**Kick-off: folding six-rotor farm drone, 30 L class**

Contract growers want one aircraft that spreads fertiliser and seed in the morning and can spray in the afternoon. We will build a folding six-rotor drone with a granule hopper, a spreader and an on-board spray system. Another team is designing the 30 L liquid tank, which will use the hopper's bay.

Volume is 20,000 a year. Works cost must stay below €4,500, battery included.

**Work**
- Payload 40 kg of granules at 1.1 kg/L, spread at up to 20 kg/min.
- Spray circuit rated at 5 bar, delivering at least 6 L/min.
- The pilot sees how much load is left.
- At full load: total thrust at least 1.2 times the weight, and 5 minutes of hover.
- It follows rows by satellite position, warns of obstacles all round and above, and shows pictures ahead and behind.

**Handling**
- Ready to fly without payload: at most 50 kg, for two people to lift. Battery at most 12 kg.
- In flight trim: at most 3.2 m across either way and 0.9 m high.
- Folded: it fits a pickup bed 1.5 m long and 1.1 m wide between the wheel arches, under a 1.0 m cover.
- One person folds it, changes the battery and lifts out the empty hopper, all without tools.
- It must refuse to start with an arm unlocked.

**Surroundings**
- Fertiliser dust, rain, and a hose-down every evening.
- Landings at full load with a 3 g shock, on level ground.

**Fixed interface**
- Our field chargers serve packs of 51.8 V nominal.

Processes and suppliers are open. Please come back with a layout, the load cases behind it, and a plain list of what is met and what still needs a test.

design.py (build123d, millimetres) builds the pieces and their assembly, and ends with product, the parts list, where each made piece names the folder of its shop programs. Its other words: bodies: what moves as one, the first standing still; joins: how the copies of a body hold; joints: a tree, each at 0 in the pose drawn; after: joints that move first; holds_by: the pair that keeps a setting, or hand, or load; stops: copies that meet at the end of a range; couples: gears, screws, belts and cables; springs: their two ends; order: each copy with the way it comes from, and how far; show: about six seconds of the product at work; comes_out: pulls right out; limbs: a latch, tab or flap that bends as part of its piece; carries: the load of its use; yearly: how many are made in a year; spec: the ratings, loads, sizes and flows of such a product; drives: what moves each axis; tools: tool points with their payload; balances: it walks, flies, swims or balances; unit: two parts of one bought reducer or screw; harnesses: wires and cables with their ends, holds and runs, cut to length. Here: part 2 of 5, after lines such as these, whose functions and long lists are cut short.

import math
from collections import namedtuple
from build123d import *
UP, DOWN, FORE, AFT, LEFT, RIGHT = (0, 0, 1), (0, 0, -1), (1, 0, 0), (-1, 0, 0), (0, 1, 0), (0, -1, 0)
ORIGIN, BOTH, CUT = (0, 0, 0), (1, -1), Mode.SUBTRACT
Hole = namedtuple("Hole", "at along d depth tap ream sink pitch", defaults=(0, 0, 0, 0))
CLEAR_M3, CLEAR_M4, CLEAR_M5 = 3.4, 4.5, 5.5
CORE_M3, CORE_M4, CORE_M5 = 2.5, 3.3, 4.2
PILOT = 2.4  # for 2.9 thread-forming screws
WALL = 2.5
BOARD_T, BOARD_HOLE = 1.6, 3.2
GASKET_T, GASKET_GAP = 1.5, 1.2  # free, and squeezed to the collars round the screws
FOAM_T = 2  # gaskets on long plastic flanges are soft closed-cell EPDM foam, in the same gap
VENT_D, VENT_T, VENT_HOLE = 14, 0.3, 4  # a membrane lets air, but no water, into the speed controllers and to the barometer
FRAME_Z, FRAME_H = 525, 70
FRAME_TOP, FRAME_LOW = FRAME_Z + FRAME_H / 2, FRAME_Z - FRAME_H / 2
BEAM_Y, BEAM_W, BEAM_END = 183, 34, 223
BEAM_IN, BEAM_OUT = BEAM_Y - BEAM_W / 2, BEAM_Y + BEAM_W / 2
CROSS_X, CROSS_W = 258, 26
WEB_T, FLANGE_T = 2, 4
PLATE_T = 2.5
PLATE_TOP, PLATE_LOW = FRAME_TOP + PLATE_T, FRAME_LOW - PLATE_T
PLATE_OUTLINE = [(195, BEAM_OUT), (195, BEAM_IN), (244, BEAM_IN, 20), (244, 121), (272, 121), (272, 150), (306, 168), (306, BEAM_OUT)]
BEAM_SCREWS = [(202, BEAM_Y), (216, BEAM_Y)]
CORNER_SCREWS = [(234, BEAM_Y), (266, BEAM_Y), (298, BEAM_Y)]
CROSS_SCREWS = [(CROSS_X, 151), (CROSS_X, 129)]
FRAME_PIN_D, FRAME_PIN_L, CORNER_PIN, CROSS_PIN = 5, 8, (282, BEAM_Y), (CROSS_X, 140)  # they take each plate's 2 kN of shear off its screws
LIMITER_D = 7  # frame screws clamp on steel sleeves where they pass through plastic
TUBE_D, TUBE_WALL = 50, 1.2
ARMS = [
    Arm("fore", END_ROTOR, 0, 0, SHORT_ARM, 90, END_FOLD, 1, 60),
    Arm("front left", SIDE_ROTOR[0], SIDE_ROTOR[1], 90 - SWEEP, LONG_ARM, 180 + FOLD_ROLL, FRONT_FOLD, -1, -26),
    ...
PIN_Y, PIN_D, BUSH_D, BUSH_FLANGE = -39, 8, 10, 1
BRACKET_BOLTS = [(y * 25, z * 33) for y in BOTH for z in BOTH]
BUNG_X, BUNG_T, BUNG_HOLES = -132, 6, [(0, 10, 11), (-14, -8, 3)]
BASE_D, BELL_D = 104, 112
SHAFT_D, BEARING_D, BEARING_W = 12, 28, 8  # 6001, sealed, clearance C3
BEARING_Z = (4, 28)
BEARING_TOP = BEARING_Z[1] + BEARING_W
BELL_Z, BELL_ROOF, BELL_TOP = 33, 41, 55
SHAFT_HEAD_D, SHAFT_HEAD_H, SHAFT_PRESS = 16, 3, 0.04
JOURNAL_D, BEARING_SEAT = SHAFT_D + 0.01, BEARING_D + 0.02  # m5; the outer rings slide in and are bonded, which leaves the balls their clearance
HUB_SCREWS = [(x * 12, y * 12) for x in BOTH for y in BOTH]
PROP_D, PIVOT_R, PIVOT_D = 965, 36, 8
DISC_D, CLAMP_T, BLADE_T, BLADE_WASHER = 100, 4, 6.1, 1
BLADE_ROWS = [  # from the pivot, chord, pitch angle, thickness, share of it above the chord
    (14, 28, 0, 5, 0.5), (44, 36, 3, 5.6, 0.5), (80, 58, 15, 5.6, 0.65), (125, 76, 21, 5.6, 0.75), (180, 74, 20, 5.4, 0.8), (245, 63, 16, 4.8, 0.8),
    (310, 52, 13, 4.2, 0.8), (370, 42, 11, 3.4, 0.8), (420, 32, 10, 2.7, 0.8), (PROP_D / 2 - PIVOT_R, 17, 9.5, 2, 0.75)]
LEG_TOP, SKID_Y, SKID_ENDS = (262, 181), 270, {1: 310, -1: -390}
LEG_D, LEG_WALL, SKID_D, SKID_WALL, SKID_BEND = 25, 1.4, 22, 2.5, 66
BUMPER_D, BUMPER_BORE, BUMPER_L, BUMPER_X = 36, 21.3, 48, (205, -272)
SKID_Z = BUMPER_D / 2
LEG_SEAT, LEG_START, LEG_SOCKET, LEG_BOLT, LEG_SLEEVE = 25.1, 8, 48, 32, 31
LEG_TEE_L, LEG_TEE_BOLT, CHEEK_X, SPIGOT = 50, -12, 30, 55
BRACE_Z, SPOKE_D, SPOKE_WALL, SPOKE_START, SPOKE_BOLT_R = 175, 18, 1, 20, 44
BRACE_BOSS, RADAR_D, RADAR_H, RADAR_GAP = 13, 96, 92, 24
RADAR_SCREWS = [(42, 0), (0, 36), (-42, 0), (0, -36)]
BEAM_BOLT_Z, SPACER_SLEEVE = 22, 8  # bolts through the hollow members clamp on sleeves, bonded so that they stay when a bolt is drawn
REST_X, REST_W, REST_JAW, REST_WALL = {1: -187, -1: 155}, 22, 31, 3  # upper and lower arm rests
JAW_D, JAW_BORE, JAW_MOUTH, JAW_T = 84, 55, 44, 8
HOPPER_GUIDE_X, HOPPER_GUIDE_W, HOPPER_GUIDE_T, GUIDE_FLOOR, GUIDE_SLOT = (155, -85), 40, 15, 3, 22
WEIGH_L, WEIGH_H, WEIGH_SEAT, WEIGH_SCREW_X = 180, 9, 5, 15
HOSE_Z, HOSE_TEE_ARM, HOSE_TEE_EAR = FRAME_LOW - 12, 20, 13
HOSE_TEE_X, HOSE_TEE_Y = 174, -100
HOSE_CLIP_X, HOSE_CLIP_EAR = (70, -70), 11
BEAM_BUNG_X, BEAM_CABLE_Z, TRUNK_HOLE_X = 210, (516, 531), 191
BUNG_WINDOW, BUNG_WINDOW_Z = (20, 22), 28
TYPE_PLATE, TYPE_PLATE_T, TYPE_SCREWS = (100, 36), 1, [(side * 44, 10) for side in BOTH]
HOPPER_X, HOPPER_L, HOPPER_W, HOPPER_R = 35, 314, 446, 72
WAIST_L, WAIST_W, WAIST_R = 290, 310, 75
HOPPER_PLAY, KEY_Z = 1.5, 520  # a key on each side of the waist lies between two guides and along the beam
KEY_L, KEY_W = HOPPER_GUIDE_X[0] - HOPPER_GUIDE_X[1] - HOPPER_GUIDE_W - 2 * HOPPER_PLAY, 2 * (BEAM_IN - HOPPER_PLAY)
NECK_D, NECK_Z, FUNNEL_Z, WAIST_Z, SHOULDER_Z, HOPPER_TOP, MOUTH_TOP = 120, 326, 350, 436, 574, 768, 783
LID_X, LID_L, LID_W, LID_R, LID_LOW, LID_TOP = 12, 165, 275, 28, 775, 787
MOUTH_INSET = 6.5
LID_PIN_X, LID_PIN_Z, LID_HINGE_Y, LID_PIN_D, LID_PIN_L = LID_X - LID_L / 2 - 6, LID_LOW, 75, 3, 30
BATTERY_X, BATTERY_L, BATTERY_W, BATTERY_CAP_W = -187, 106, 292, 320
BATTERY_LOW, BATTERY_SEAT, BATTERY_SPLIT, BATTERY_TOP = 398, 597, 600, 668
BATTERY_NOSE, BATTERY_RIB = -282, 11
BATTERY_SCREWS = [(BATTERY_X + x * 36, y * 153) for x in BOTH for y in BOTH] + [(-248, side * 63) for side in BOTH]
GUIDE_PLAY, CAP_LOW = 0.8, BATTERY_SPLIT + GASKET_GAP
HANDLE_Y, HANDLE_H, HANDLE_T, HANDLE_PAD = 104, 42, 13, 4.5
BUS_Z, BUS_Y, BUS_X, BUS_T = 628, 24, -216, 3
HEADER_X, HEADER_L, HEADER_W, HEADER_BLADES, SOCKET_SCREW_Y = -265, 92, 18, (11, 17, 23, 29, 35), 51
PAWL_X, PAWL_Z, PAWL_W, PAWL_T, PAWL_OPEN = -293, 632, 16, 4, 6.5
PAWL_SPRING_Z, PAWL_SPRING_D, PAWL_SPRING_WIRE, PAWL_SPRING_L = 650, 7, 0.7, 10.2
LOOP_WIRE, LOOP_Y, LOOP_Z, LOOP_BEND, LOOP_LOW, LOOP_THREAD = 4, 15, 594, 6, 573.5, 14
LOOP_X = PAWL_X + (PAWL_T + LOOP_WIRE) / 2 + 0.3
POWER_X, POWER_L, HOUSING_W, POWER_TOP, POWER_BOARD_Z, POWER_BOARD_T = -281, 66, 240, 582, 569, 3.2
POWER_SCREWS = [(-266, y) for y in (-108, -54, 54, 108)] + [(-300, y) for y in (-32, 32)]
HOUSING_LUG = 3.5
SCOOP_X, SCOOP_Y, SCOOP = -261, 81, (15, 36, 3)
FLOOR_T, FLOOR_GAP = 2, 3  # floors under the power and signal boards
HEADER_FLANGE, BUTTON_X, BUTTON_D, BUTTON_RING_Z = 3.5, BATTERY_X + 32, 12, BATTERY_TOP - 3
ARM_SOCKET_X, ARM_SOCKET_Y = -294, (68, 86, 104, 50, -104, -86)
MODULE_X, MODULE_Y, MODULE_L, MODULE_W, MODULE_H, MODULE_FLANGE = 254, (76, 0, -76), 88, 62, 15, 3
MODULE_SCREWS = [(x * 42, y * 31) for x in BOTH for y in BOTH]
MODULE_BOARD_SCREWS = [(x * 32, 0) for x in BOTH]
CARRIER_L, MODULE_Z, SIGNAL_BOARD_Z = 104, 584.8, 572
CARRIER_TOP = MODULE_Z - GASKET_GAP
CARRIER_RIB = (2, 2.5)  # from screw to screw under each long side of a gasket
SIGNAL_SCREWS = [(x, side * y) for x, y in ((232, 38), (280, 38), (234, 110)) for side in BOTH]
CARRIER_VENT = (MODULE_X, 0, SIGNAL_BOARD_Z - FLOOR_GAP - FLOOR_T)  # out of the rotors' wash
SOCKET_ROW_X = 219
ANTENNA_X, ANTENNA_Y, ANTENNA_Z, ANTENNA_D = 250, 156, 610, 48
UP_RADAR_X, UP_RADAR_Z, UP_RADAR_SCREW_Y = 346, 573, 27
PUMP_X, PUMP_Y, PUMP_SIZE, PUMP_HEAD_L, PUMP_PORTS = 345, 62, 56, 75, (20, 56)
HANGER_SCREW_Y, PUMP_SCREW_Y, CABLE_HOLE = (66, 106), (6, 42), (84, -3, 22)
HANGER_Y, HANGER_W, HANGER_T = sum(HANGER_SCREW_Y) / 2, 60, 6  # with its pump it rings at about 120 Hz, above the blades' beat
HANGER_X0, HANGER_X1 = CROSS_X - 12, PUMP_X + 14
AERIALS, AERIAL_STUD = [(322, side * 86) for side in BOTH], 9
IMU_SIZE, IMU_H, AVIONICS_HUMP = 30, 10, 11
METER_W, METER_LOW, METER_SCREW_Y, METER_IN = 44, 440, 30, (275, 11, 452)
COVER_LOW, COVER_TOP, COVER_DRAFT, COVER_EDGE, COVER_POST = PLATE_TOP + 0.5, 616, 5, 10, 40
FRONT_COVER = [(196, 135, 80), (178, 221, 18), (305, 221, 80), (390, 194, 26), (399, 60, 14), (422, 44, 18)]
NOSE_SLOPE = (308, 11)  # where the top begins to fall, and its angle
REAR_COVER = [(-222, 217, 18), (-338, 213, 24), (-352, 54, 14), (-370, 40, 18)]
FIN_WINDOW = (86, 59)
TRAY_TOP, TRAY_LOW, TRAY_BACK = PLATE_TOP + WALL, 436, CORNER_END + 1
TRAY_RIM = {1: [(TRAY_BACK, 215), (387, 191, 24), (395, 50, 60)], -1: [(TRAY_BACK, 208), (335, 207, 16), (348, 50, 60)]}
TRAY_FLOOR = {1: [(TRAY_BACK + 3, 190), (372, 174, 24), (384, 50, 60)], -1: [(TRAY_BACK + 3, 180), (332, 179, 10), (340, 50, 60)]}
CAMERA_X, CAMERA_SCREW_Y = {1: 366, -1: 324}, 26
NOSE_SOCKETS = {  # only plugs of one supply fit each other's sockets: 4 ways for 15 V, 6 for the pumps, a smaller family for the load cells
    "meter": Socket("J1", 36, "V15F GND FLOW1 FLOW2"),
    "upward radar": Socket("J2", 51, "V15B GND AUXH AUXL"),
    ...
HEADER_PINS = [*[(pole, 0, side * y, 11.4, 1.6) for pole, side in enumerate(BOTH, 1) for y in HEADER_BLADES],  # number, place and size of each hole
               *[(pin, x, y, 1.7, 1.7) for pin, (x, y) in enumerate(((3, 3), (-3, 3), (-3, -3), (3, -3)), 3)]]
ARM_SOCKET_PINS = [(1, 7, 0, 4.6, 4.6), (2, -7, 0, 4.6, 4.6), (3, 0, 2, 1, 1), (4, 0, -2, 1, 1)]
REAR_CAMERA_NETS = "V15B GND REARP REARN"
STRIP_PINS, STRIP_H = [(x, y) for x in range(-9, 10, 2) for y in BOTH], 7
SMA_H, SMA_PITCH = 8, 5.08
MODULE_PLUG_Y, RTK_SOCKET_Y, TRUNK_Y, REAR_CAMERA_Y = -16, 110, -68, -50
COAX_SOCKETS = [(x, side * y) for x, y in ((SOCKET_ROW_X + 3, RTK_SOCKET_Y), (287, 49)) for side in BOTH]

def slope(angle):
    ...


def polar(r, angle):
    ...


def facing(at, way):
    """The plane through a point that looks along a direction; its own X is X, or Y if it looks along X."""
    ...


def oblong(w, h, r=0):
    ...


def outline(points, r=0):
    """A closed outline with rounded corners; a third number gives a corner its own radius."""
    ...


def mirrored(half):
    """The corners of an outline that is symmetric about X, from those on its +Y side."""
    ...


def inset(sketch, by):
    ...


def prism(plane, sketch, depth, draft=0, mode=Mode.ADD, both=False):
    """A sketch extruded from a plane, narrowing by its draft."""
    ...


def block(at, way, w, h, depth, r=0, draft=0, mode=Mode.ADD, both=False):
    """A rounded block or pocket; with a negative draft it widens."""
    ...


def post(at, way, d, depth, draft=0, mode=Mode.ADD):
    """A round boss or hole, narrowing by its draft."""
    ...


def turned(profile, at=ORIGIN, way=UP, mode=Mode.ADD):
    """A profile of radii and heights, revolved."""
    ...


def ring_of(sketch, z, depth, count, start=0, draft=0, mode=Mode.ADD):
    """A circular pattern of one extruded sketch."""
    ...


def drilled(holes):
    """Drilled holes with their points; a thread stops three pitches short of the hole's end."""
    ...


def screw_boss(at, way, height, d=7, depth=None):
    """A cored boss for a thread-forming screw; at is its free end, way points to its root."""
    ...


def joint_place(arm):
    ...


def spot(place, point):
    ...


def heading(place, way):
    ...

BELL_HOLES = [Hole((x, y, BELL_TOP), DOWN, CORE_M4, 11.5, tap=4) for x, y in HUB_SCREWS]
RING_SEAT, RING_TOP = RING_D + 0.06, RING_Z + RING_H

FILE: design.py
def make_motor_bell(cast=False):
    seat, bore, roof = RING_SEAT / 2, SHAFT_D / 2, BELL_ROOF + 2.2
    if cast:
        hub = [(bore - 1.1, BELL_TOP), (bore - 0.4, BEARING_TOP)]
        rim = [(seat - 0.7, RING_TOP - 0.3), (seat - 0.3, BELL_Z)]
    else:
        hub = [(bore, BELL_TOP), (bore, BEARING_TOP)]
        rim = [(seat, RING_TOP), (seat, BELL_Z + 0.4), (seat + 0.4, BELL_Z)]
    with BuildPart() as bell:
        turned([(BELL_D / 2, BELL_Z), (BELL_D / 2 - 0.3, roof, 3), (10.5, roof, 1), (10, BELL_TOP), *hub, (8, BEARING_TOP), (9.5, BELL_ROOF, 1),
                (seat - 2.2, BELL_ROOF, 1), (seat - 2, rim[0][1]), *rim])
        ring_of(outline(mirrored([(26, 7), (48, 14)]), 3), BELL_ROOF, roof - BELL_ROOF, 8, 0, 4, CUT)  # the ribs draw air up through the windings and out of these windows
        ring_of(Pos(17, 0) * oblong(18, 2.2, 1), roof - 0.5, 4.5, 8, 22.5, 3)
        ring_of(Pos(36, 0) * oblong(28, 2.6, 1), roof - 0.5, 7, 8, 22.5, 2)
        ring_of(Pos(14, 0) * oblong(14.4, 8.6, 3), roof - 0.5, BELL_TOP - roof + 0.5, len(HUB_SCREWS), 45, 2)
        if not cast:
            drilled(BELL_HOLES)
    return bell.part


SHAFT_END = BEARING_Z[0] + 0.3  # short of the lower ring, so that the screw clamps rings, spacer and bell
SHAFT_HOLE = Hole((0, 0, SHAFT_END), UP, CORE_M5, 14, tap=5)
SHAFT_PROFILE = [(SHAFT_D / 2 - 0.5, SHAFT_END), (JOURNAL_D / 2, SHAFT_END + 0.5), (JOURNAL_D / 2, BEARING_TOP + 1), ((SHAFT_D + SHAFT_PRESS) / 2, BEARING_TOP + 2),
                 ((SHAFT_D + SHAFT_PRESS) / 2, BELL_TOP), (SHAFT_HEAD_D / 2, BELL_TOP), (SHAFT_HEAD_D / 2, BELL_TOP + SHAFT_HEAD_H)]


def make_motor_shaft():
    with BuildPart() as shaft:
        turned([(0, SHAFT_END), *SHAFT_PROFILE, (0, BELL_TOP + SHAFT_HEAD_H)])
        drilled([SHAFT_HOLE])
    return shaft.part


def pivot_holes(cast):
    for side in BOTH:
        post((side * PIVOT_R, 0, 0), UP, PIVOT_D - 0.4 * cast, CLAMP_T, mode=CUT)


PIVOT_HOLES = [Hole((side * PIVOT_R, 0, CLAMP_T), DOWN, 7.8, CLAMP_T + 3, ream=PIVOT_D) for side in BOTH]


def make_hub_disc(cast=False):
    with BuildPart() as disc:
        post(ORIGIN, UP, DISC_D, CLAMP_T)
        post(ORIGIN, UP, SHAFT_HEAD_D + 0.2, CLAMP_T, mode=CUT)
        for x, y in HUB_SCREWS:
            post((x, y, 0), UP, CLEAR_M4, CLAMP_T, mode=CUT)
        for angle in (50, 90, 130, 230, 270, 310):
            post((*polar(35, angle), 0), UP, 15, CLAMP_T, mode=CUT)
        pivot_holes(cast)
    return disc.part


def make_blade_clamp(cast=False):
    with BuildPart() as clamp:
        with BuildSketch() as bone:
            Rectangle(2 * PIVOT_R, 15)
            with Locations((PIVOT_R, 0), (-PIVOT_R, 0)):
                Circle(15)
            fillet(bone.vertices().filter_by(lambda v: abs(v.Y) > 1), 8)
        extrude(amount=CLAMP_T)
        pivot_holes(cast)
    return clamp.part


def blade_plane(row):
    """The plane of a blade section, with X along the chord toward the leading edge."""
    return Plane((row[0], 0, 0), x_dir=(0, *polar(1, row[2])), z_dir=FORE)


def blade_section(row):
    _, chord, _, thick, share = row
    stations = [(0.02, 0.39), (0.1, 0.78), (0.3, 1), (0.55, 0.84), (0.8, 0.5)]
    edge = 0.4
    with BuildSketch(blade_plane(row), mode=Mode.PRIVATE) as sketch:
        with BuildLine():
            for part, side in ((share, 1), (1 - share, -1)):
                Spline((0.4 * chord, 0), *[((0.4 - u) * chord, side * (edge + t * (part * thick - edge))) for u, t in stations], (-0.6 * chord, side * edge))
            Polyline((-0.6 * chord, edge), (-0.6 * chord - edge, 0), (-0.6 * chord, -edge))
        make_face()
    return sketch.sketch


def make_ccw_blade():
    with BuildPart() as blade:
        loft([blade_section(row) for row in BLADE_ROWS])
        block((6, 0, 0), UP, 48, 36, BLADE_T / 2, 18, 1, both=True)
        post((0, 0, -BLADE_T / 2), UP, PIVOT_D + 0.2, BLADE_T, mode=CUT)
    return blade.part


def make_cw_blade():
    ccw = make_ccw_blade()
    with BuildPart() as blade:
        mirror(ccw, Plane.XZ)
    return blade.part


# ---------------------------------------------------------------- centre frame

QUARTERS = [(1, 1), (-1, 1), (-1, -1), (1, -1)]


def box_section(width):
    with BuildSketch(mode=Mode.PRIVATE) as section:
        RectangleRounded(width, FRAME_H, 3)
        RectangleRounded(width - 2 * WEB_T, FRAME_H - 2 * FLANGE_T, 2, mode=CUT)
    return section.sketch


def flange_taps(points, side):
    return [Hole((x, y, side * FRAME_H / 2), (0, 0, -side), CORE_M4, FLANGE_T + 4, tap=4) for x, y in points]


def beam_holes(side):
    ends = [end * x for x, y in BEAM_SCREWS for end in BOTH]
    above = [(x, 0) for x in ends + [HOPPER_X + end * WEIGH_SCREW_X for end in BOTH]]
    below = [(x, 0) for x in ends + [HOSE_TEE_X + HOSE_TEE_EAR]] + [(x, -side * HOSE_CLIP_EAR / 2) for x in HOSE_CLIP_X]
    bolts = [Hole((x, BEAM_W / 2, z * BEAM_BOLT_Z), RIGHT, CLEAR_M4, BEAM_W + 1) for x in (*HOPPER_GUIDE_X, BATTERY_X) for z in BOTH]
    bolts += [Hole((h.at[0], -side * BEAM_W / 2, h.at[2]), (0, side, 0), SPACER_SLEEVE + 0.2, WEB_T + 1) for h in bolts]
    if side > 0:
        below.append((-HOSE_TEE_X, -HOSE_TEE_EAR / 2))
    else:
        bolts.append(Hole((TRUNK_HOLE_X, BEAM_W / 2, 0), RIGHT, CABLE_HOLE[2], 4))
        bolts += [Hole((x, -BEAM_W / 2, z), LEFT, CORE_M3, WEB_T + 4, tap=3) for x, z in TYPE_SCREWS]
    return flange_taps(above, 1) + flange_taps(below, -1) + bolts


def side_beam(side):
    with BuildPart() as beam:
        prism(Plane.YZ, box_section(BEAM_W), BEAM_END, both=True)
        drilled(beam_holes(side))
    return beam.part


def make_left_beam():
    return side_beam(1)


def make_right_beam():
    return side_beam(-1)


def make_type_plate():
    with BuildPart() as plate:
        block(ORIGIN, UP, *TYPE_PLATE, TYPE_PLATE_T, 3)
        for at in TYPE_SCREWS:
            post((*at, 0), UP, CLEAR_M3, TYPE_PLATE_T, mode=CUT)
    return plate.part


def make_beam_bung():
    """A cable is drawn through the wide window on a tape, then pulled down the slot into the hole that grips it."""
    with BuildPart() as bung:
        block(ORIGIN, UP, BEAM_W - 2 * WEB_T + 0.4, FRAME_H - 2 * FLANGE_T + 0.4, BUNG_T, 2.2)
        for z in BEAM_CABLE_Z:
            post((0, z - FRAME_Z, 0), UP, BUNG_HOLES[0][2], BUNG_T, mode=CUT)
            window = math.copysign(BUNG_WINDOW_Z, z - FRAME_Z)
            block((0, window, 0), UP, *BUNG_WINDOW, BUNG_T, 4, mode=CUT)
            block((0, (window + z - FRAME_Z) / 2, 0), UP, 5, abs(window - z + FRAME_Z), BUNG_T, mode=CUT)
    return bung.part


CROSS_ENDS = [y for x, y in CROSS_SCREWS]
CROSS_HOLES = [*flange_taps([(0, side * y) for y in (*CROSS_ENDS, *HANGER_SCREW_Y) for side in BOTH], 1),
               *flange_taps([(0, side * y) for y in (*CROSS_ENDS, METER_SCREW_Y, HOSE_TEE_Y - HOSE_TEE_EAR) for side in BOTH], -1),
               *[Hole((0, side * CROSS_PIN[1], up * FRAME_H / 2), (0, 0, -up), FRAME_PIN_D, FLANGE_T + 2) for side in BOTH for up in BOTH],
               *[Hole((CROSS_W / 2, z, y), AFT, CLEAR_M5, CROSS_W + 1) for y, z in BRACKET_BOLTS]]
CABLE_HOLES = [Hole((CROSS_W / 2, side * CABLE_HOLE[0], CABLE_HOLE[1]), AFT, CABLE_HOLE[2], CROSS_W + 1) for side in BOTH]


def cross_holes(end):
    seats = [Hole((-end * CROSS_W / 2, z, y), (end, 0, 0), SPACER_SLEEVE + 0.2, WEB_T + 1) for y, z in BRACKET_BOLTS]
    return CROSS_HOLES + seats + CABLE_HOLES * (end > 0)


def crossmember(holes):
    with BuildPart() as member:
        prism(Plane.XZ, box_section(CROSS_W), BEAM_IN, both=True)
        drilled(holes)
    return member.part


def make_front_crossmember():
    return crossmember(cross_holes(1))


def make_rear_crossmember():
    return crossmember(cross_holes(-1))


PLATE_PIN_HOLES = [Hole((*at, PLATE_T / 2), DOWN, FRAME_PIN_D, PLATE_T + 2) for at in (CORNER_PIN, CROSS_PIN)]


def make_corner_plate(cast=False):
    with BuildPart() as plate:
        prism(Plane.XY, outline(PLATE_OUTLINE, 4), PLATE_T / 2, both=True)
        for x, y in BEAM_SCREWS + CORNER_SCREWS + CROSS_SCREWS:
            post((x, y, -PLATE_T / 2), UP, 4.2, PLATE_T, mode=CUT)
        for hole in PLATE_PIN_HOLES:
            post(hole.at, DOWN, hole.d - 0.4 * cast, PLATE_T, mode=CUT)
    return plate.part


def folded_place(arm):
    return joint_place(arm) * Pos(0, PIN_Y, 0) * Rot(0, 0, -arm.fold) * Pos(0, -PIN_Y, 0)


def folded_tube(arm, x):
    """Where the axis of a folded arm passes a station of the beam."""
    start, way = Vector(spot(folded_place(arm), ORIGIN)), Vector(heading(folded_place(arm), FORE))
    return start + way * ((x - start.X) / way.X)


REST_HOLES = [Hole((0, z * BEAM_BOLT_Z, 0), FORE, CLEAR_M4, REST_WALL + 1) for z in BOTH]


def arm_rest(arm, x, cast):
    """The horn that takes a folded arm: X outward from the beam, Y toward the arm."""
    tube = folded_tube(arm, x)
    out, high = round(tube.Y - BEAM_OUT + REST_JAW - TUBE_D / 2 - 3.4, 1), round(abs(tube.Z - FRAME_Z))
    with BuildSketch(mode=Mode.PRIVATE) as horn:
        add(outline([(0, -33, 5), (18, -33, 5), (22, 36, 40), (out + 6, high - 47, 6), (out + 6, high), (out - 4, high + 46, 6), (out - 42, high + 34, 24), (out - 52, high - 30, 60), (0, 52, 20)]))
        with Locations((out, high)):
            Circle(REST_JAW, mode=CUT)
        fillet(horn.vertices().filter_by(lambda v: abs(math.hypot(v.X - out, v.Y - high) - REST_JAW) < 0.01), 5)
    floor = Plane.XY.offset(-REST_W / 2)
    with BuildPart() as rest:
        prism(floor, horn.sketch, REST_W, 0.5)
        prism(floor, inset(horn.sketch, REST_WALL), REST_W - WALL, 0.5, CUT)
        if not cast:
            drilled(REST_HOLES)
    return rest.part


def make_upper_rest(cast=False):
    return arm_rest(ARMS[1], REST_X[1], cast)


def make_lower_rest(cast=False):
    return arm_rest(ARMS[2], REST_X[-1], cast)


def make_rest_jaw():
    """The folded arm pushes its rubber lips apart, and lies behind them."""
    with BuildPart() as jaw:
        with BuildSketch() as ring:
            Circle(JAW_D / 2)
            Circle(JAW_BORE / 2, mode=CUT)
            add(outline(mirrored([(0, JAW_MOUTH / 2), (JAW_MOUTH / 2, JAW_MOUTH / 2), (JAW_D / 2 + 3, 36)])), mode=CUT)
            fillet(ring.vertices().filter_by(lambda v: v.X > 0), 2)
        extrude(ring.sketch, amount=JAW_T)
    return jaw.part


def bolt_wells(depth, slot=0):
    for z in BOTH:
        if slot:
            block((0, z * BEAM_BOLT_Z, depth), DOWN, slot + 5, 13.5, depth, 6.5, 1)
            block((0, z * BEAM_BOLT_Z, GUIDE_FLOOR), UP, slot, 8.6, depth, 4, -1, CUT)
        else:
            post((0, z * BEAM_BOLT_Z, depth), DOWN, 13.5, depth, 1)
            post((0, z * BEAM_BOLT_Z, GUIDE_FLOOR), UP, 8.6, depth, -1, CUT)
        post((0, z * BEAM_BOLT_Z, 0), UP, CLEAR_M4, GUIDE_FLOOR, -1, CUT)


def make_hopper_guide():
    """Y up and Z inward from the beam; the ramp leads the hopper in."""
    def skin(wall):
        with BuildPart(mode=Mode.PRIVATE) as body:
            block((0, 4, 0), UP, HOPPER_GUIDE_W - 2 * wall, 78 - 2 * wall, HOPPER_GUIDE_T - wall, 5 - wall, 2)
            split(bisect_by=Plane((0, 31, HOPPER_GUIDE_T), z_dir=(0, -1, -1)).offset(wall))
        return body.part
    with BuildPart() as guide:
        add(skin(0))
        add(skin(WALL), mode=CUT)
        bolt_wells(HOPPER_GUIDE_T - 1, GUIDE_SLOT)
        block((0, 0, HOPPER_GUIDE_T), DOWN, GUIDE_SLOT, 9, WALL, 4.5, 2, CUT)
    return guide.part


def make_battery_guide():
    """Y up and Z inward from the beam; the pack's ribs run in its channel, and the pack's flange rests on its top."""
    thick, top, low = BEAM_IN - BATTERY_W / 2 - GUIDE_PLAY, BATTERY_SEAT - FRAME_Z, -33
    def skin(wall):
        with BuildPart(mode=Mode.PRIVATE) as body:
            block((0, (top + low) / 2, 0), UP, 46 - 2 * wall, top - low - 2 * wall, thick - wall, 4 - wall, 0.5)
            block((0, 0, thick - 6 - wall), UP, 2 * (BATTERY_RIB + 1.8 + wall), 200, 9, 0, -1, CUT)
        return body.part
    with BuildPart() as guide:
        add(skin(0))
        add(skin(WALL), mode=CUT)
        bolt_wells(thick - 7)
    return guide.part


# ---------------------------------------------------------------- landing gear


def leg_line(sx, sy):
    """The top of a leg, and the corner of the skid below it."""
    return Vector(sx * LEG_TOP[0], sy * LEG_TOP[1], PLATE_LOW), Vector(SKID_ENDS[sx], sy * SKID_Y, SKID_Z)


def brace_point(sx, sy):
    top, foot = leg_line(sx, sy)
    return top + (foot - top) * ((top.Z - BRACE_Z) / (top.Z - foot.Z))


BRACE = (brace_point(1, 1) + brace_point(-1, -1)) / 2


def leg_place(sx, sy):
    """Z down the leg, X toward the brace."""
    top, foot = leg_line(sx, sy)
    down, inward = (foot - top).normalized(), BRACE - brace_point(sx, sy)
    return Plane(top, x_dir=inward - down * inward.dot(down), z_dir=down).location


def spoke_place(sx, sy):
    """X along the spoke from the brace's middle, Z up."""
    return Plane(BRACE, x_dir=brace_point(sx, sy) - BRACE, z_dir=UP).location


def spoke_reach(sx):
    """From the brace's middle to the bolt in the leg tee."""
    spoke = brace_point(sx, 1) - BRACE
    return spoke.length - CHEEK_X / -spoke.normalized().dot(Vector(heading(leg_place(sx, 1), FORE)))


def tee_distance(sx):
    return spot(leg_place(sx, 1).inverse() * spoke_place(sx, 1), (spoke_reach(sx), 0, 0))[2]


def tee_place(sx, sy):
    return leg_place(sx, sy) * Pos(0, 0, tee_distance(sx))


def cross_hole(x, z, width):
    return Hole((x, width / 2 + 1, z), RIGHT, 4.1, width + 3)


SOCKET_SCREWS, SOCKET_FLANGE = [CORNER_SCREWS[0], CORNER_SCREWS[2], CROSS_SCREWS[0]], 4


def socket_holes(sx, sy):
    frame = leg_place(sx, sy).inverse()
    return [cross_hole(0, LEG_BOLT, LEG_SLEEVE + 1), *[Hole(spot(frame, (sx * x, sy * y, PLATE_LOW)), heading(frame, DOWN), CLEAR_M4, SOCKET_FLANGE + 1) for x, y in SOCKET_SCREWS]]


def leg_socket(sx, sy, cast):
    frame, r = leg_place(sx, sy).inverse(), LEG_SEAT / 2
    shape = outline([(sx * x, sy * y) for x, y in ((225, 202), (225, 172), (250, 142), (267, 142), (307, 174), (307, 202))], 7)
    seat = [(r - 1.65, LEG_START), (r - 0.85, LEG_SOCKET)] if cast else [(r, LEG_START), (r, LEG_SOCKET - 0.6), (r + 0.6, LEG_SOCKET)]
    with BuildPart() as socket:
        post((0, 0, LEG_SOCKET), DOWN, LEG_SLEEVE - 2 * (LEG_SOCKET - LEG_BOLT) * slope(1), LEG_SOCKET + 8, -1)
        split(bisect_by=Plane(ORIGIN, z_dir=heading(frame, DOWN)))
        flange = extrude(shape, amount=SOCKET_FLANGE, taper=22, mode=Mode.PRIVATE)
        add(frame * Pos(0, 0, PLATE_LOW) * flange.mirror(Plane.XY))
        turned([(0, -8), (r - 2.4, -8), (r - 2, LEG_START), *seat, (0, LEG_SOCKET)], mode=CUT)
        if not cast:
            drilled(socket_holes(sx, sy))
    return socket.part


def make_front_left_socket(cast=False):
    return leg_socket(1, 1, cast)


def make_rear_left_socket(cast=False):
    return leg_socket(-1, 1, cast)


def make_rear_right_socket(cast=False):
    return leg_socket(-1, -1, cast)


def make_front_right_socket(cast=False):
    return leg_socket(1, -1, cast)


def leg_end(sx):
    return round(tee_distance(sx) + LEG_TEE_L / 2)


def leg_holes(sx):
    return [cross_hole(0, z, LEG_D) for z in (LEG_BOLT, tee_distance(sx) + LEG_TEE_BOLT)]


def leg(sx):
    with BuildPart() as tube:
        post((0, 0, LEG_START), UP, LEG_D, leg_end(sx) - LEG_START)
        post((0, 0, LEG_START), UP, LEG_D - 2 * LEG_WALL, leg_end(sx) - LEG_START, mode=CUT)
        drilled(leg_holes(sx))
    return tube.part


def make_front_leg():
    return leg(1)


def make_rear_leg():
    return leg(-1)


CHEEKS = SPOKE_D + 5.2
LEG_TEE_HOLES = [cross_hole(0, LEG_TEE_BOLT, LEG_SLEEVE), cross_hole(CHEEK_X, 0, CHEEKS)]


def leg_tee_section():
    with BuildSketch(mode=Mode.PRIVATE) as section:
        with Locations([(CHEEK_X / 2 + 6, side * (CHEEKS - WALL) / 2) for side in BOTH]):
            RectangleRounded(CHEEK_X + 4, WALL, 1)
        Circle(LEG_SLEEVE / 2)
        Circle(LEG_D / 2 + 0.15, mode=CUT)
    return section.sketch


def make_leg_tee():
    with BuildPart() as tee:
        prism(Plane.XY, leg_tee_section(), LEG_TEE_L / 2, both=True)
        drilled(LEG_TEE_HOLES)
    return tee.part


def skid_corners(sy):
    return [Vector(spot(tee_place(1, sy), (0, 0, -SPIGOT))), leg_line(1, sy)[1], leg_line(-1, sy)[1], Vector(spot(tee_place(-1, sy), (0, 0, -SPIGOT)))]


def skid_holes(sy):
    hole = cross_hole(0, LEG_TEE_BOLT, SKID_D)
    return [hole._replace(at=spot(tee_place(sx, sy), hole.at), along=heading(tee_place(sx, sy), hole.along)) for sx in BOTH]


def skid(sy):
    points = skid_corners(sy)
    with BuildPart() as hoop:
        with BuildLine():
            FilletPolyline(*points, radius=SKID_BEND)
        with BuildSketch(facing(points[0], points[1] - points[0])):
            Circle(SKID_D / 2)
            Circle(SKID_D / 2 - SKID_WALL, mode=CUT)
        sweep()
        drilled(skid_holes(sy))
    return hoop.part


def make_left_skid():
    return skid(1)


def make_right_skid():
    return skid(-1)


def make_bumper():
    r, half, bore = BUMPER_D / 2, BUMPER_L / 2, BUMPER_BORE / 2
    ribs = [point for z in (-8, 8) for point in ((r, z - 2, 1), (r - 3, z - 1.2, 0.6), (r - 3, z + 1.2, 0.6), (r, z + 2, 1))]
    with BuildPart() as bumper:
        turned([(bore, -half), (r, 1 - half, 2), *ribs, (r, half - 1, 2), (bore, half)], way=FORE)
    return bumper.part


def spoke_end(sx):
    return round(spoke_reach(sx) + 9)


def spoke_holes(sx, sy):
    frame, hole = spoke_place(sx, sy).inverse() * tee_place(sx, sy), cross_hole(CHEEK_X, 0, SPOKE_D)
    return [Hole((SPOKE_BOLT_R, 0, SPOKE_D / 2 + 1), DOWN, hole.d, hole.depth), hole._replace(at=spot(frame, hole.at), along=heading(frame, hole.along))]


def spoke(sx, sy):
    with BuildPart() as tube:
        post((SPOKE_START, 0, 0), FORE, SPOKE_D, spoke_end(sx) - SPOKE_START)
        post((SPOKE_START, 0, 0), FORE, SPOKE_D - 2 * SPOKE_WALL, spoke_end(sx) - SPOKE_START, mode=CUT)
        drilled(spoke_holes(sx, sy))
    return tube.part


def make_front_left_spoke():
    return spoke(1, 1)


def make_rear_left_spoke():
    return spoke(-1, 1)


def make_rear_right_spoke():
    return spoke(-1, -1)


def make_front_right_spoke():
    return spoke(1, -1)


def make_brace_shell():
    """Two of these close round the four spokes."""
    ways = [Vector(heading(spoke_place(*q), FORE)) for q in QUARTERS]
    reach = SPOKE_BOLT_R + 16
    with BuildPart() as shell:
        for way in ways[:2]:
            turned([(0, -reach), (SPOKE_D / 2, -reach), (SPOKE_D / 2 + WALL, 1 - reach), (SPOKE_D / 2 + WALL, reach - 1), (SPOKE_D / 2, reach), (0, reach)], way=way)
        split(bisect_by=Plane.XY)
        prism(Plane.XY, outline(mirrored([(50, 22), (34, 36), (0, 48, 40), (-34, 36), (-50, 22)]), 4), WALL, 3)
        post(ORIGIN, UP, 26, SPOKE_D / 2 + WALL + 0.5, 10)
        for way in ways:
            post(way * SPOKE_BOLT_R + Vector(0, 0, BRACE_BOSS), DOWN, 10, 5, -3)
            post(way * SPOKE_BOLT_R + Vector(0, 0, BRACE_BOSS), DOWN, CLEAR_M4, 6, -2, CUT)
        post(ORIGIN, UP, 21, SPOKE_D / 2 + 0.5, 10, CUT)
        for way in ways[:2]:
            post(way * -reach, way, SPOKE_D + 0.04, 2 * reach, mode=CUT)
        for x, y in RADAR_SCREWS:
            post((x, y, 0), UP, CLEAR_M4, WALL, 2, CUT)
    return shell.part


# ---------------------------------------------------------------- power module and battery


def housing(x, length, top):
    """An upturned tray across a crossmember, with a lug on each corner plate."""
    high = top - PLATE_TOP
    block((x, 0, PLATE_TOP), UP, length, HOUSING_W, high, 6, 1.5)
    for side in BOTH:
        at = (math.copysign(CROSS_X, x), side * CROSS_SCREWS[1][1], PLATE_TOP)
        block((at[0], at[1] - side * 2.5, PLATE_TOP), UP, 16, 18, HOUSING_LUG, 4, 2)
        post(at, UP, LIMITER_D, HOUSING_LUG, mode=CUT)
    block((x, 0, PLATE_TOP), UP, length - 2 * WALL, HOUSING_W - 2 * WALL, high - WALL, 3.5, 1.5, CUT)


def bare_board(x, length, width, r, screws, thick=BOARD_T):
    with BuildPart() as board:
        block((x, 0, 0), UP, length, width, thick, r)
        for x, y in screws:
            post((x, y, 0), UP, BOARD_HOLE, thick, mode=CUT)
    return board.part


def make_power_housing():
    roof, board_top = POWER_TOP - WALL, POWER_BOARD_Z + POWER_BOARD_T
    with BuildPart() as shell:
        housing(POWER_X, POWER_L, POWER_TOP)
        block((HEADER_X, 0, POWER_TOP), UP, HEADER_W + 6, HEADER_L + 6, 2.5, 10, 3)
        block((HEADER_X, 0, roof), UP, HEADER_W + 1, HEADER_L + 1, WALL + 2.5, 7.5, 2, CUT)
        for x, y in POWER_SCREWS:
            screw_boss((x, y, board_top), UP, roof - board_top, depth=roof - board_top + 1)
        for side in BOTH:
            for y in (SCOOP_Y - 25, SCOOP_Y + 27):
                post((SCOOP_X, side * y, POWER_TOP), DOWN, 11, 0.5, 20, CUT)
            block((SCOOP_X, side * SCOOP_Y, roof), DOWN, SCOOP[0] + 2, SCOOP[1] + 2, SCOOP[2], 6, 35)
            block((SCOOP_X, side * SCOOP_Y, POWER_TOP), DOWN, *SCOOP, 5, 35, CUT)
            post((LOOP_X, side * LOOP_Y, roof), UP, LOOP_WIRE + 0.2, WALL, mode=CUT)
    return shell.part


def plug_window(nets):
    """Round a Micro-Fit 3.0 header."""
    return 1.5 * len(nets.split()) + 4.2, 9.4

def housing_floor(x, length, board_z, screws, windows):
    """It shuts a housing from below, on the board's screws; a bead of sealant runs round its rim and round each socket."""
    z = board_z - FLOOR_GAP - FLOOR_T
    less = 2 * (WALL + (z - PLATE_TOP) * slope(1.5) + 0.03)
    with BuildPart() as floor:
        block((x, 0, z), UP, length - less, HOUSING_W - less, FLOOR_T, 3.5, 1.5)
        for at in screws:
            post((*at, z + FLOOR_T), UP, 7, FLOOR_GAP, 1)
            post((*at, z), UP, BOARD_HOLE, FLOOR_T + FLOOR_GAP, -1, CUT)
        for at, size, r in windows:
            block((*at, z), UP, *size, FLOOR_T, r, mode=CUT)
    return floor.part


def make_power_floor():
    windows = [((ARM_SOCKET_X, y), (26.4, 14.4), 6.2) for y in ARM_SOCKET_Y]
    windows += [((ARM_SOCKET_X, y), plug_window(nets), 0.5) for y, nets in ((TRUNK_Y, NOSE_SOCKETS["trunk"].nets), (REAR_CAMERA_Y, REAR_CAMERA_NETS))]
    return housing_floor(POWER_X, POWER_L, POWER_BOARD_Z, POWER_SCREWS, windows)


def make_header_gasket():
    with BuildPart() as gasket:
        block(ORIGIN, UP, HEADER_W + 2 * HEADER_FLANGE, HEADER_L + 2 * HEADER_FLANGE, FOAM_T, 7 + HEADER_FLANGE)
        block(ORIGIN, UP, HEADER_W, HEADER_L, FOAM_T, 7, mode=CUT)
    return gasket.part


def make_power_board():
    with BuildPart() as board:
        add(bare_board(POWER_X, POWER_L - 8, HOUSING_W - 8, 3, POWER_SCREWS, POWER_BOARD_T))
        for (x, y), holes in [((HEADER_X, 0), HEADER_PINS), *[((ARM_SOCKET_X, y), ARM_SOCKET_PINS) for y in ARM_SOCKET_Y]]:
            for _, u, v, w, h in holes:
                if w == h:
                    post((x + u, y + v, 0), UP, w, POWER_BOARD_T, mode=CUT)
                else:
                    block((x + u, y + v, 0), UP, w, h, POWER_BOARD_T, h / 2, mode=CUT)
    return board.part


LOOP_CORNERS = [(LOOP_X, y, z) for y, z in ((LOOP_Y, LOOP_LOW), (LOOP_Y, LOOP_Z), (-LOOP_Y, LOOP_Z), (-LOOP_Y, LOOP_LOW))]


def make_battery_loop():
    with BuildPart() as loop:
        with BuildLine():
            FilletPolyline(*LOOP_CORNERS, radius=LOOP_BEND)
        with BuildSketch(facing(LOOP_CORNERS[0], UP)):
            Circle(LOOP_WIRE / 2)
        sweep()
    return loop.part


def battery_plan():
    front, back, side = BATTERY_X + BATTERY_L / 2 + 1, BATTERY_X - BATTERY_L / 2 - 1, BATTERY_CAP_W / 2
    return outline(mirrored([(front, side), (back, side), (back, 72, 4), (BATTERY_NOSE, 59)]), 12)


def make_battery_tub():
    deep, flange = BATTERY_SEAT - BATTERY_LOW, BATTERY_SPLIT - BATTERY_SEAT
    with BuildPart() as tub:
        block((BATTERY_X, 0, BATTERY_SEAT), DOWN, BATTERY_L, BATTERY_W, deep, 12, 0.6)
        fillet(tub.edges().group_by(Axis.Z)[0], 4)
        for x in BOTH:
            for y in BOTH:
                block((BATTERY_X + x * (BATTERY_RIB - 0.4), y * (BATTERY_W / 2 + 1.5), BATTERY_SEAT), DOWN, 3.4, 8.4, 110, 0, 0.5)
        prism(facing((0, 0, BATTERY_SPLIT), DOWN), battery_plan(), flange, 3)
        with BuildPart(mode=CUT) as room:
            block((BATTERY_X, 0, BATTERY_SPLIT), DOWN, BATTERY_L - 2 * WALL, BATTERY_W - 2 * WALL, deep + flange - WALL, 12 - WALL, 0.6)
            fillet(room.edges().group_by(Axis.Z)[0], 1.2)
        block((HEADER_X, 0, BATTERY_SPLIT), DOWN, HEADER_W - 2, HEADER_L - 10, flange, 3, 2, CUT)
        for x, y in BATTERY_SCREWS + [(HEADER_X, side * SOCKET_SCREW_Y) for side in BOTH]:
            post((x, y, BATTERY_SEAT), UP, CLEAR_M3, flange, -2, CUT)
    return tub.part


def make_battery_gasket():
    """The cap's screw bosses land on the tub when it is squeezed."""
    with BuildPart() as gasket:
        prism(Plane.XY, battery_plan(), FOAM_T)
        prism(Plane.XY, inset(battery_plan(), 3.2), FOAM_T, mode=CUT)
    return gasket.part


CAP_HOLES = [Hole((PAWL_X, 13, PAWL_Z), RIGHT, LID_PIN_D, 27)]


def make_battery_cap(cast=False):
    high = BATTERY_TOP - BATTERY_SPLIT
    def skin(wall):
        with BuildPart(mode=Mode.PRIVATE) as body:
            prism(Plane.XY.offset(CAP_LOW), inset(battery_plan(), wall), BATTERY_TOP - CAP_LOW - wall, 1.5)
            fillet(body.edges().group_by(Axis.Z)[-1], 8 - wall)
        return body.part
    with BuildPart() as cap:
        add(skin(0))
        for side in BOTH:
            block((PAWL_X + 3, side * (PAWL_W / 2 + 2.1), CAP_LOW), UP, 21, 3.8, 55, 0, 0.6)
        add(skin(WALL), mode=CUT)
        for x, y in BATTERY_SCREWS:
            post((x, y, CAP_LOW), UP, 6, high - GASKET_GAP - 1.5, -0.5)
            post((x, y, BATTERY_SPLIT), UP, 5.4, GASKET_GAP)
            block((x, y + math.copysign(3.4, y), CAP_LOW), UP, 2, 2.6, high - 7, 0, -0.5)
            post((x, y, BATTERY_SPLIT), UP, PILOT, 14, 0.5, CUT)
        for side in BOTH:
            post((BATTERY_X, side * HANDLE_Y, BATTERY_TOP - WALL), DOWN, 44, HANDLE_PAD - WALL, 75)
            post((BATTERY_X, side * HANDLE_Y, BATTERY_TOP), DOWN, CLEAR_M5, HANDLE_PAD, -2, CUT)
        post((BUTTON_X, 0, BATTERY_TOP - WALL), DOWN, BUTTON_D + 4.4, 4, 1)
        turned([(0, 0), (BUTTON_D / 2 + 0.17, 0), (BUTTON_D / 2 + 0.23, 5.5), (BUTTON_D / 2 + 0.8, WALL + 4), (0, WALL + 4)], (BUTTON_X, 0, BATTERY_TOP), DOWN, CUT)
        if not cast:
            drilled(CAP_HOLES)
    return cap.part


HANDLE_FOOT = 4
HANDLE_HOLES = [Hole((0, side * HANDLE_Y, 0), FORE, CLEAR_M5, HANDLE_FOOT + 1) for side in BOTH]


def make_battery_handle(cast=False):
    """X up from the cap."""
    foot, toe = HANDLE_FOOT, HANDLE_Y + 10
    bow = outline(mirrored([(HANDLE_H, 80, 16), (foot, 95, 2), (foot, toe, 1), (0, toe, 1), (0, 82, 1), (HANDLE_H - HANDLE_T, 70, 8)]))
    groove = outline(mirrored([(HANDLE_H - 3, 78, 13), (2.4, 93, 1), (2.4, 84, 1), (HANDLE_H - 10, 72, 11)]))
    with BuildPart() as handle:
        prism(Plane.XY, bow, 11, 0.5)
        prism(facing((0, 0, 11), DOWN), groove, 9.5, 1, CUT)
        mirror(about=Plane.XY)
        if not cast:
            drilled(HANDLE_HOLES)
    return handle.part


def make_battery_pawl():
    """About its pivot, Y up: the hook goes under the loop, the nub stops on the cap, the top is pressed to let go."""
    t, hook = PAWL_T / 2, LOOP_Z - LOOP_WIRE / 2 - PAWL_Z - 0.7
    nub = BATTERY_NOSE - PAWL_X + 0.1
    with BuildPart() as pawl:
        prism(Plane.XY, outline([(-t, 40, 1.5), (t, 40, 1.5), (t, -24), (nub, -24.5), (nub, -27.5), (t, -28), (t, hook - 0.2), (t + 4.3, hook + 0.1), (t + 4.3, hook - 1.5), (t - 0.5, hook - 7.5), (-t, hook - 7.5)], 0.5),
              PAWL_W / 2, 0.6, both=True)
        for way in (UP, DOWN):
            post(ORIGIN, way, 9, PAWL_W / 2, 0.6)
        post((0, 0, -PAWL_W / 2), UP, 3.2, PAWL_W, mode=CUT)
        post((0, PAWL_SPRING_Z - PAWL_Z, 0), FORE, 5, t + 4, 3)
    return pawl.part


def make_pawl_spring():
    with BuildPart() as spring:
        post(ORIGIN, UP, PAWL_SPRING_D, PAWL_SPRING_L)
        post(ORIGIN, UP, PAWL_SPRING_D - 2 * PAWL_SPRING_WIRE, PAWL_SPRING_L, mode=CUT)
    return spring.part


def make_bus_bar():
    with BuildPart() as bar:
        block(((BUS_X + HEADER_X) / 2, 0, 0), UP, BUS_X - HEADER_X + 20, 22, BUS_T, 4)
        for x in (BUS_X, HEADER_X):
            post((x, 0, 0), UP, CLEAR_M5, BUS_T, mode=CUT)
    return bar.part


# ---------------------------------------------------------------- nose


def skirt_notches():
    """Two for the pump hangers, and a long one that lets fingers in to the row of plugs."""
    with BuildPart(mode=Mode.PRIVATE) as notches:
        for side in BOTH:
            block((MODULE_X + CARRIER_L / 2 - 4, side * HANGER_Y, PLATE_TOP), UP, 12, HANGER_W + 1, FRAME_TOP + HANGER_T + 0.3 - PLATE_TOP, 0, 2)
        block((MODULE_X - CARRIER_L / 2 + 4, 0, PLATE_TOP), UP, 12, HOUSING_W - 20, SIGNAL_BOARD_Z - FLOOR_GAP - FLOOR_T - PLATE_TOP, 0, 2)
    return notches.solids()


def make_carrier():
    roof, board_top = CARRIER_TOP - WALL, SIGNAL_BOARD_Z + BOARD_T
    front = MODULE_X + CARRIER_L / 2 - 2
    with BuildPart() as carrier:
        housing(MODULE_X, CARRIER_L, CARRIER_TOP)
        prism(Plane.XY.offset(PLATE_TOP), outline(mirrored([(front, 40), (UP_RADAR_X + 12, 33, 8)])), WALL, 2)
        for side in BOTH:
            block(((front + UP_RADAR_X) / 2 - 1, side * UP_RADAR_SCREW_Y, PLATE_TOP + 1), UP, UP_RADAR_X - front - 2, 2, 7, 0, 1)
            screw_boss((UP_RADAR_X, side * UP_RADAR_SCREW_Y, UP_RADAR_Z), DOWN, UP_RADAR_Z - PLATE_TOP - 2)
        add(skirt_notches(), mode=CUT)
        for y in MODULE_Y:
            block((MODULE_X, y, roof), UP, MODULE_L - 8, MODULE_W - 8, WALL, 11, 2, CUT)
            for u, v in MODULE_SCREWS[:2]:
                block((MODULE_X, y + v, roof), DOWN, 2 * u, *CARRIER_RIB, 0, 1)
            for u, v in MODULE_SCREWS:
                post((MODULE_X + u, y + v, roof), DOWN, 7, 4, 1)
                post((MODULE_X + u, y + v, CARRIER_TOP), UP, 6, GASKET_GAP)
                post((MODULE_X + u, y + v, MODULE_Z), DOWN, PILOT, GASKET_GAP + WALL + 4, 0.5, CUT)
        for x, y in SIGNAL_SCREWS:
            screw_boss((x, y, board_top), UP, roof - board_top, depth=roof - board_top + 0.8)
    return carrier.part


def make_carrier_floor():
    windows = [((SOCKET_ROW_X, plug.y), (5.2, 10.6) if "scale" in name else plug_window(plug.nets)[::-1], 0.5) for name, plug in NOSE_SOCKETS.items()]
    plate = housing_floor(MODULE_X, CARRIER_L, SIGNAL_BOARD_Z, SIGNAL_SCREWS, windows + [(at, (9.6, 9.6), 4.5) for at in COAX_SOCKETS])
    with BuildPart() as floor:
        add(plate)
        post(CARRIER_VENT, UP, VENT_HOLE, FLOOR_T, -2, CUT)
    return floor.part


def make_signal_board():
    with BuildPart() as board:
        add(bare_board(MODULE_X, CARRIER_L - 8, HOUSING_W - 8, 3, SIGNAL_SCREWS))
        with BuildSketch():
            with Locations([(MODULE_X, y + MODULE_PLUG_Y) for y in MODULE_Y]), Locations(STRIP_PINS):
                Circle(0.4)
            with Locations(COAX_SOCKETS):
                Circle(0.75)
                with GridLocations(SMA_PITCH, SMA_PITCH, 2, 2):
                    Circle(0.85)
        extrude(amount=BOARD_T, mode=CUT)
    return board.part


def module_flange(thick, draft, hole=CLEAR_M3):
    block(ORIGIN, UP, MODULE_L + 10, MODULE_W + 13, thick, 6, draft)
    for x, y in MODULE_SCREWS:
        post((x, y, 0), UP, hole, thick, -draft, CUT)


def module_shell():
    with BuildPart(mode=Mode.PRIVATE) as shell:
        block(ORIGIN, UP, MODULE_L, MODULE_W, MODULE_H, 14, 2)
        fillet(shell.edges().group_by(Axis.Z)[-1], 2.5)
        module_flange(MODULE_FLANGE, 3)
        block(ORIGIN, UP, MODULE_L - 4.4, MODULE_W - 4.4, MODULE_H - 2.2, 11.8, 2.5, CUT)
    return shell.part


MODULE_HOLES = [Hole((x, y, 0), UP, CORE_M3, 8, tap=3) for x, y in MODULE_BOARD_SCREWS]


def make_finned_case(cast=False):
    with BuildPart() as case:
        add(module_shell())
        with BuildPart():
            for k in range(-5, 6):
                block((0, 4.8 * k, MODULE_H - 0.5), UP, MODULE_L - (18 if abs(k) == 5 else 11), 2.2, COVER_TOP - MODULE_Z - MODULE_H, 0, 1.5)
            for side in BOTH:
                split(bisect_by=Plane((side * 31, 0, COVER_TOP - MODULE_Z), z_dir=(-side, 0, -1.4)))
        for x, y in MODULE_BOARD_SCREWS:
            post((x, y, 0), UP, 6, MODULE_H - 2, -2)
        if not cast:
            drilled(MODULE_HOLES)
    return case.part


def make_avionics_case():
    with BuildPart() as case:
        add(module_shell())
        block((0, 0, MODULE_H), UP, 54, 48, AVIONICS_HUMP, 6, 3)
        for step in (-15, 0, 15):
            block((step, 0, MODULE_H), UP, 1.6, 51, AVIONICS_HUMP - 1, 0, 1)
            block((0, step, MODULE_H), UP, 57, 1.6, AVIONICS_HUMP - 1, 0, 1)
        block((0, 0, MODULE_H - 2.2), UP, 49.6, 43.6, AVIONICS_HUMP, 3.8, 3, CUT)
        for x, y in MODULE_BOARD_SCREWS:
            screw_boss((x, y, 0), UP, MODULE_H - 2, 6.4)
    return case.part


def make_module_gasket():
    with BuildPart() as gasket:
        module_flange(FOAM_T, 0, 6.4)
        block(ORIGIN, UP, MODULE_L - 4, MODULE_W - 4, FOAM_T, 12, mode=CUT)
    return gasket.part


def module_board():
    return bare_board(0, MODULE_L - 10, MODULE_W - 10, 10, MODULE_BOARD_SCREWS)


def make_radio_board():
    return module_board()


def make_flight_board():
    return module_board()


def make_spray_board():
    return module_board()


POST_SCREWS = [(x - ANTENNA_X, y - ANTENNA_Y) for x, y in CORNER_SCREWS[:2]]
ANTENNA_HOLE = Hole((0, 0, ANTENNA_Z - PLATE_TOP), DOWN, 11, 14, tap=12, pitch=1)


def make_antenna_post(cast=False):
    high = ANTENNA_Z - PLATE_TOP
    with BuildPart() as tower:
        post(ORIGIN, UP, 36, high, 1.5)
        prism(Plane.XY, outline([(-15, 0), (15, 0), (24, 34), (-24, 34)], 5), HOUSING_LUG, 2)
        with BuildPart():
            for side in BOTH:
                block((side * 7, 23, 0), UP, 2.4, 18, 30, 0, 0.6)
            split(bisect_by=Plane((0, 31, HOUSING_LUG), z_dir=(0, -3, -2)))
        turned([(0, 0), (15.5, 0), (14.3, high - WALL), (8.6, high - WALL), (8.4, high - 8), (5.4, high - 8), (5.3, high), (0, high)], mode=CUT)
        for x, y in POST_SCREWS:
            post((x, y, 0), UP, LIMITER_D, HOUSING_LUG, mode=CUT)
        block((0, -6, 0), UP, 50, 9, 14, 0, 4, CUT)
        if not cast:
            drilled([ANTENNA_HOLE])
    return tower.part


HANGER_HOLES = [*[Hole((CROSS_X, y - HANGER_Y, HANGER_T / 2), DOWN, CLEAR_M4, HANGER_T + 1, sink=9) for y in HANGER_SCREW_Y],
                *[Hole((PUMP_X, PUMP_Y + y - HANGER_Y, HANGER_T / 2), DOWN, CLEAR_M4, HANGER_T + 1) for y in PUMP_SCREW_Y]]


def make_pump_hanger():
    with BuildPart() as hanger:
        block((HANGER_X0, 0, 0), FORE, HANGER_W, HANGER_T, HANGER_X1 - HANGER_X0)
        drilled(HANGER_HOLES)
    return hanger.part


# ---------------------------------------------------------------- covers and trays

COVER_SEAT = TRAY_TOP + COVER_POST


def cover_wells(end):
    for side in BOTH:
        x, y = end * CORNER_SCREWS[2][0], side * BEAM_Y
        post((x, y, COVER_SEAT), UP, 14, COVER_TOP - COVER_SEAT - 1, -3)
        post((x, y, COVER_SEAT + WALL), UP, 9.5, COVER_TOP - COVER_SEAT, -3, CUT)
        post((x, y, COVER_SEAT), UP, CLEAR_M4, WALL, -2, CUT)


def front_skin(wall):
    with BuildPart(mode=Mode.PRIVATE) as skin:
        prism(Plane.XY.offset(COVER_LOW), inset(outline(mirrored(FRONT_COVER)), wall), COVER_TOP - COVER_LOW + 5, COVER_DRAFT)
        x, angle = NOSE_SLOPE
        roof = outline([(0, 0), (600, 0), (600, COVER_TOP - (600 - x) * slope(angle)), (x, COVER_TOP, 60), (0, COVER_TOP)])
        prism(Plane.XZ, inset(roof, wall), 300, mode=Mode.INTERSECT, both=True)
        top = [e for face in skin.faces() if face.normal_at().Z > 0.9 for e in face.edges()]
        fillet([e for e in top if top.count(e) == 1], COVER_EDGE - wall)
    return skin.part


def make_front_cover():
    with BuildPart() as cover:
        add(front_skin(0))
        add(front_skin(WALL), mode=CUT)
        cover_wells(1)
        for side in BOTH:
            block((MODULE_X, side * MODULE_Y[0], COVER_TOP), DOWN, *FIN_WINDOW, WALL + 1, 5, 3, CUT)
            post((ANTENNA_X, side * ANTENNA_Y, COVER_TOP), DOWN, ANTENNA_D + 2, WALL + 1, 3, CUT)
    return cover.part


RECESS_Z = POWER_TOP + 6


def rear_skin(wall):
    recess = outline(mirrored([(-180, 162), (-251, 158, 8), (-251, 80, 10), (-303, 58, 14)]))
    with BuildPart(mode=Mode.PRIVATE) as skin:
        prism(Plane.XY.offset(COVER_LOW), inset(outline(mirrored(REAR_COVER)), wall), COVER_TOP - COVER_LOW - wall, COVER_DRAFT)
        fillet(skin.edges().group_by(Axis.Z)[-1], COVER_EDGE - wall)
        with BuildPart(mode=CUT) as hollow:
            prism(facing((0, 0, COVER_TOP + 1), DOWN), inset(recess, -wall - 5), COVER_TOP + 1 - RECESS_Z + wall, 10)
            fillet(hollow.edges().group_by(Axis.Z)[0], 2 + wall)
        prism(facing((0, 0, COVER_TOP - wall), DOWN), inset(recess, -0.4 * wall - 13), 7.5, 53, CUT)
        block((-200, 0, COVER_TOP), DOWN, 2 * (44 + wall), 2 * (152 + wall), COVER_TOP - COVER_LOW, 8 + wall, 1, CUT)
    return skin.part


def make_rear_cover():
    with BuildPart() as cover:
        add(rear_skin(0))
        add(rear_skin(WALL), mode=CUT)
        cover_wells(-1)
        block((HEADER_X, 0, RECESS_Z), DOWN, HEADER_W + 5, HEADER_L + 5, WALL, 10, 3, CUT)
        block((LOOP_X - 3.5, 0, RECESS_Z), DOWN, 18, 2 * LOOP_Y + 12, WALL, 5, 3, CUT)
    return cover.part


def tray_skin(end, wall):
    """The tray under a cover, with X outward."""
    sections = [Plane.XY.offset(z) * inset(outline(mirrored(rows[end]), 4), wall) for z, rows in ((TRAY_LOW, TRAY_FLOOR), (TRAY_TOP, TRAY_RIM))]
    with BuildPart(mode=Mode.PRIVATE) as skin:
        loft(sections, ruled=True)
        split(bisect_by=Plane.XY.offset(TRAY_LOW + wall))
    return skin.part


TRAY_MOUTH = 300


def tray_mouth():
    return outline([(-TRAY_MOUTH / 2, 0), (TRAY_MOUTH / 2, 0), (BEAM_IN, 130), (-BEAM_IN, 130)])


def tray(end):
    with BuildPart() as pan:
        add(tray_skin(end, 0))
        block((TRAY_BACK - 14, 0, TRAY_LOW + WALL), DOWN, 44, TRAY_MOUTH - 10, WALL, 3, 3)
        for side in BOTH:
            block((CORNER_SCREWS[2][0] + 4, side * BEAM_Y, TRAY_TOP), DOWN, 22, 22, WALL, 1, 3)
            post((CORNER_SCREWS[2][0], side * BEAM_Y, PLATE_TOP), UP, LIMITER_D, WALL, mode=CUT)
        add(tray_skin(end, WALL), mode=CUT)
        prism(facing((TRAY_BACK - 2, 0, TRAY_LOW + WALL), FORE), tray_mouth(), 10, mode=CUT)
        prism(facing((TRAY_BACK + 15, 0, FRAME_Z), FORE), outline([(-46, -54, 14), (46, -54, 14), (50, 45), (-50, 45)]), 90, mode=CUT)
        for y, d in ((-CAMERA_SCREW_Y, CLEAR_M4), (0, 12), (CAMERA_SCREW_Y, CLEAR_M4)):
            post((CAMERA_X[end], y, TRAY_LOW), UP, d, WALL, -2, CUT)
        for at in AERIALS * (end > 0):
            post((*at, TRAY_LOW), UP, 6.4, WALL, -2, CUT)
    return pan.part


def make_front_tray():
    return tray(1)


def make_rear_tray():
    return tray(-1)


# ---------------------------------------------------------------- hopper and spreader


def lid_plan(shrink):
    return Pos(LID_X, 0) * oblong(LID_L - 2 * shrink, LID_W - 2 * shrink, LID_R - shrink)


def hopper_skin(wall, past=0):
    """The hopper's outside, or the room within a wall; neck and mouth may run on past their ends."""
    centre = Pos(HOPPER_X, 0)
    waist = centre * oblong(WAIST_L - 2 * wall, WAIST_W - 2 * wall, WAIST_R - wall)
    throat = NECK_D - 8 - 2 * wall
    with BuildPart(mode=Mode.PRIVATE) as skin:
        knee = WAIST_Z + 0.45 * wall
        prism(Plane.XY.offset(knee), waist, SHOULDER_Z + 20 - knee)
        loft([Plane.XY.offset(z) * centre * oblong(KEY_L - 2 * less, KEY_W - 2 * less, 8 - wall) for z, less in ((KEY_Z - 36, wall + 20), (KEY_Z + 0.25 * wall, wall), (SHOULDER_Z + 20, wall))], ruled=True)
        fillet(skin.edges(Select.NEW).filter_by(lambda edge: edge.center().Z < SHOULDER_Z), wall + 4)
        with BuildPart() as body:
            prism(Plane.XY.offset(SHOULDER_Z + wall), centre * oblong(HOPPER_L - 2 * wall, HOPPER_W - 2 * wall, HOPPER_R - wall), HOPPER_TOP - SHOULDER_Z - 2 * wall, 1)
            fillet(body.edges().group_by(Axis.Z)[-1], 34 - wall)
            fillet(body.edges().group_by(Axis.Z)[0], 8 - wall)
        loft([Plane.XY.offset(FUNNEL_Z + 0.45 * wall) * centre * oblong(throat, throat, throat / 2 - 3), Plane.XY.offset(knee) * waist], ruled=True)
        post((HOPPER_X, 0, NECK_Z - past), UP, NECK_D - 2 * wall, FUNNEL_Z + 20 - NECK_Z + past)
        prism(Plane.XY.offset(HOPPER_TOP - 10), lid_plan(MOUTH_INSET + wall), MOUTH_TOP + past - HOPPER_TOP + 10)
        fillet([edge for face in skin.faces().filter_by(Plane.XY) for wire in face.inner_wires() for edge in wire.edges()], 0.9 * wall + 1)
    return skin.part
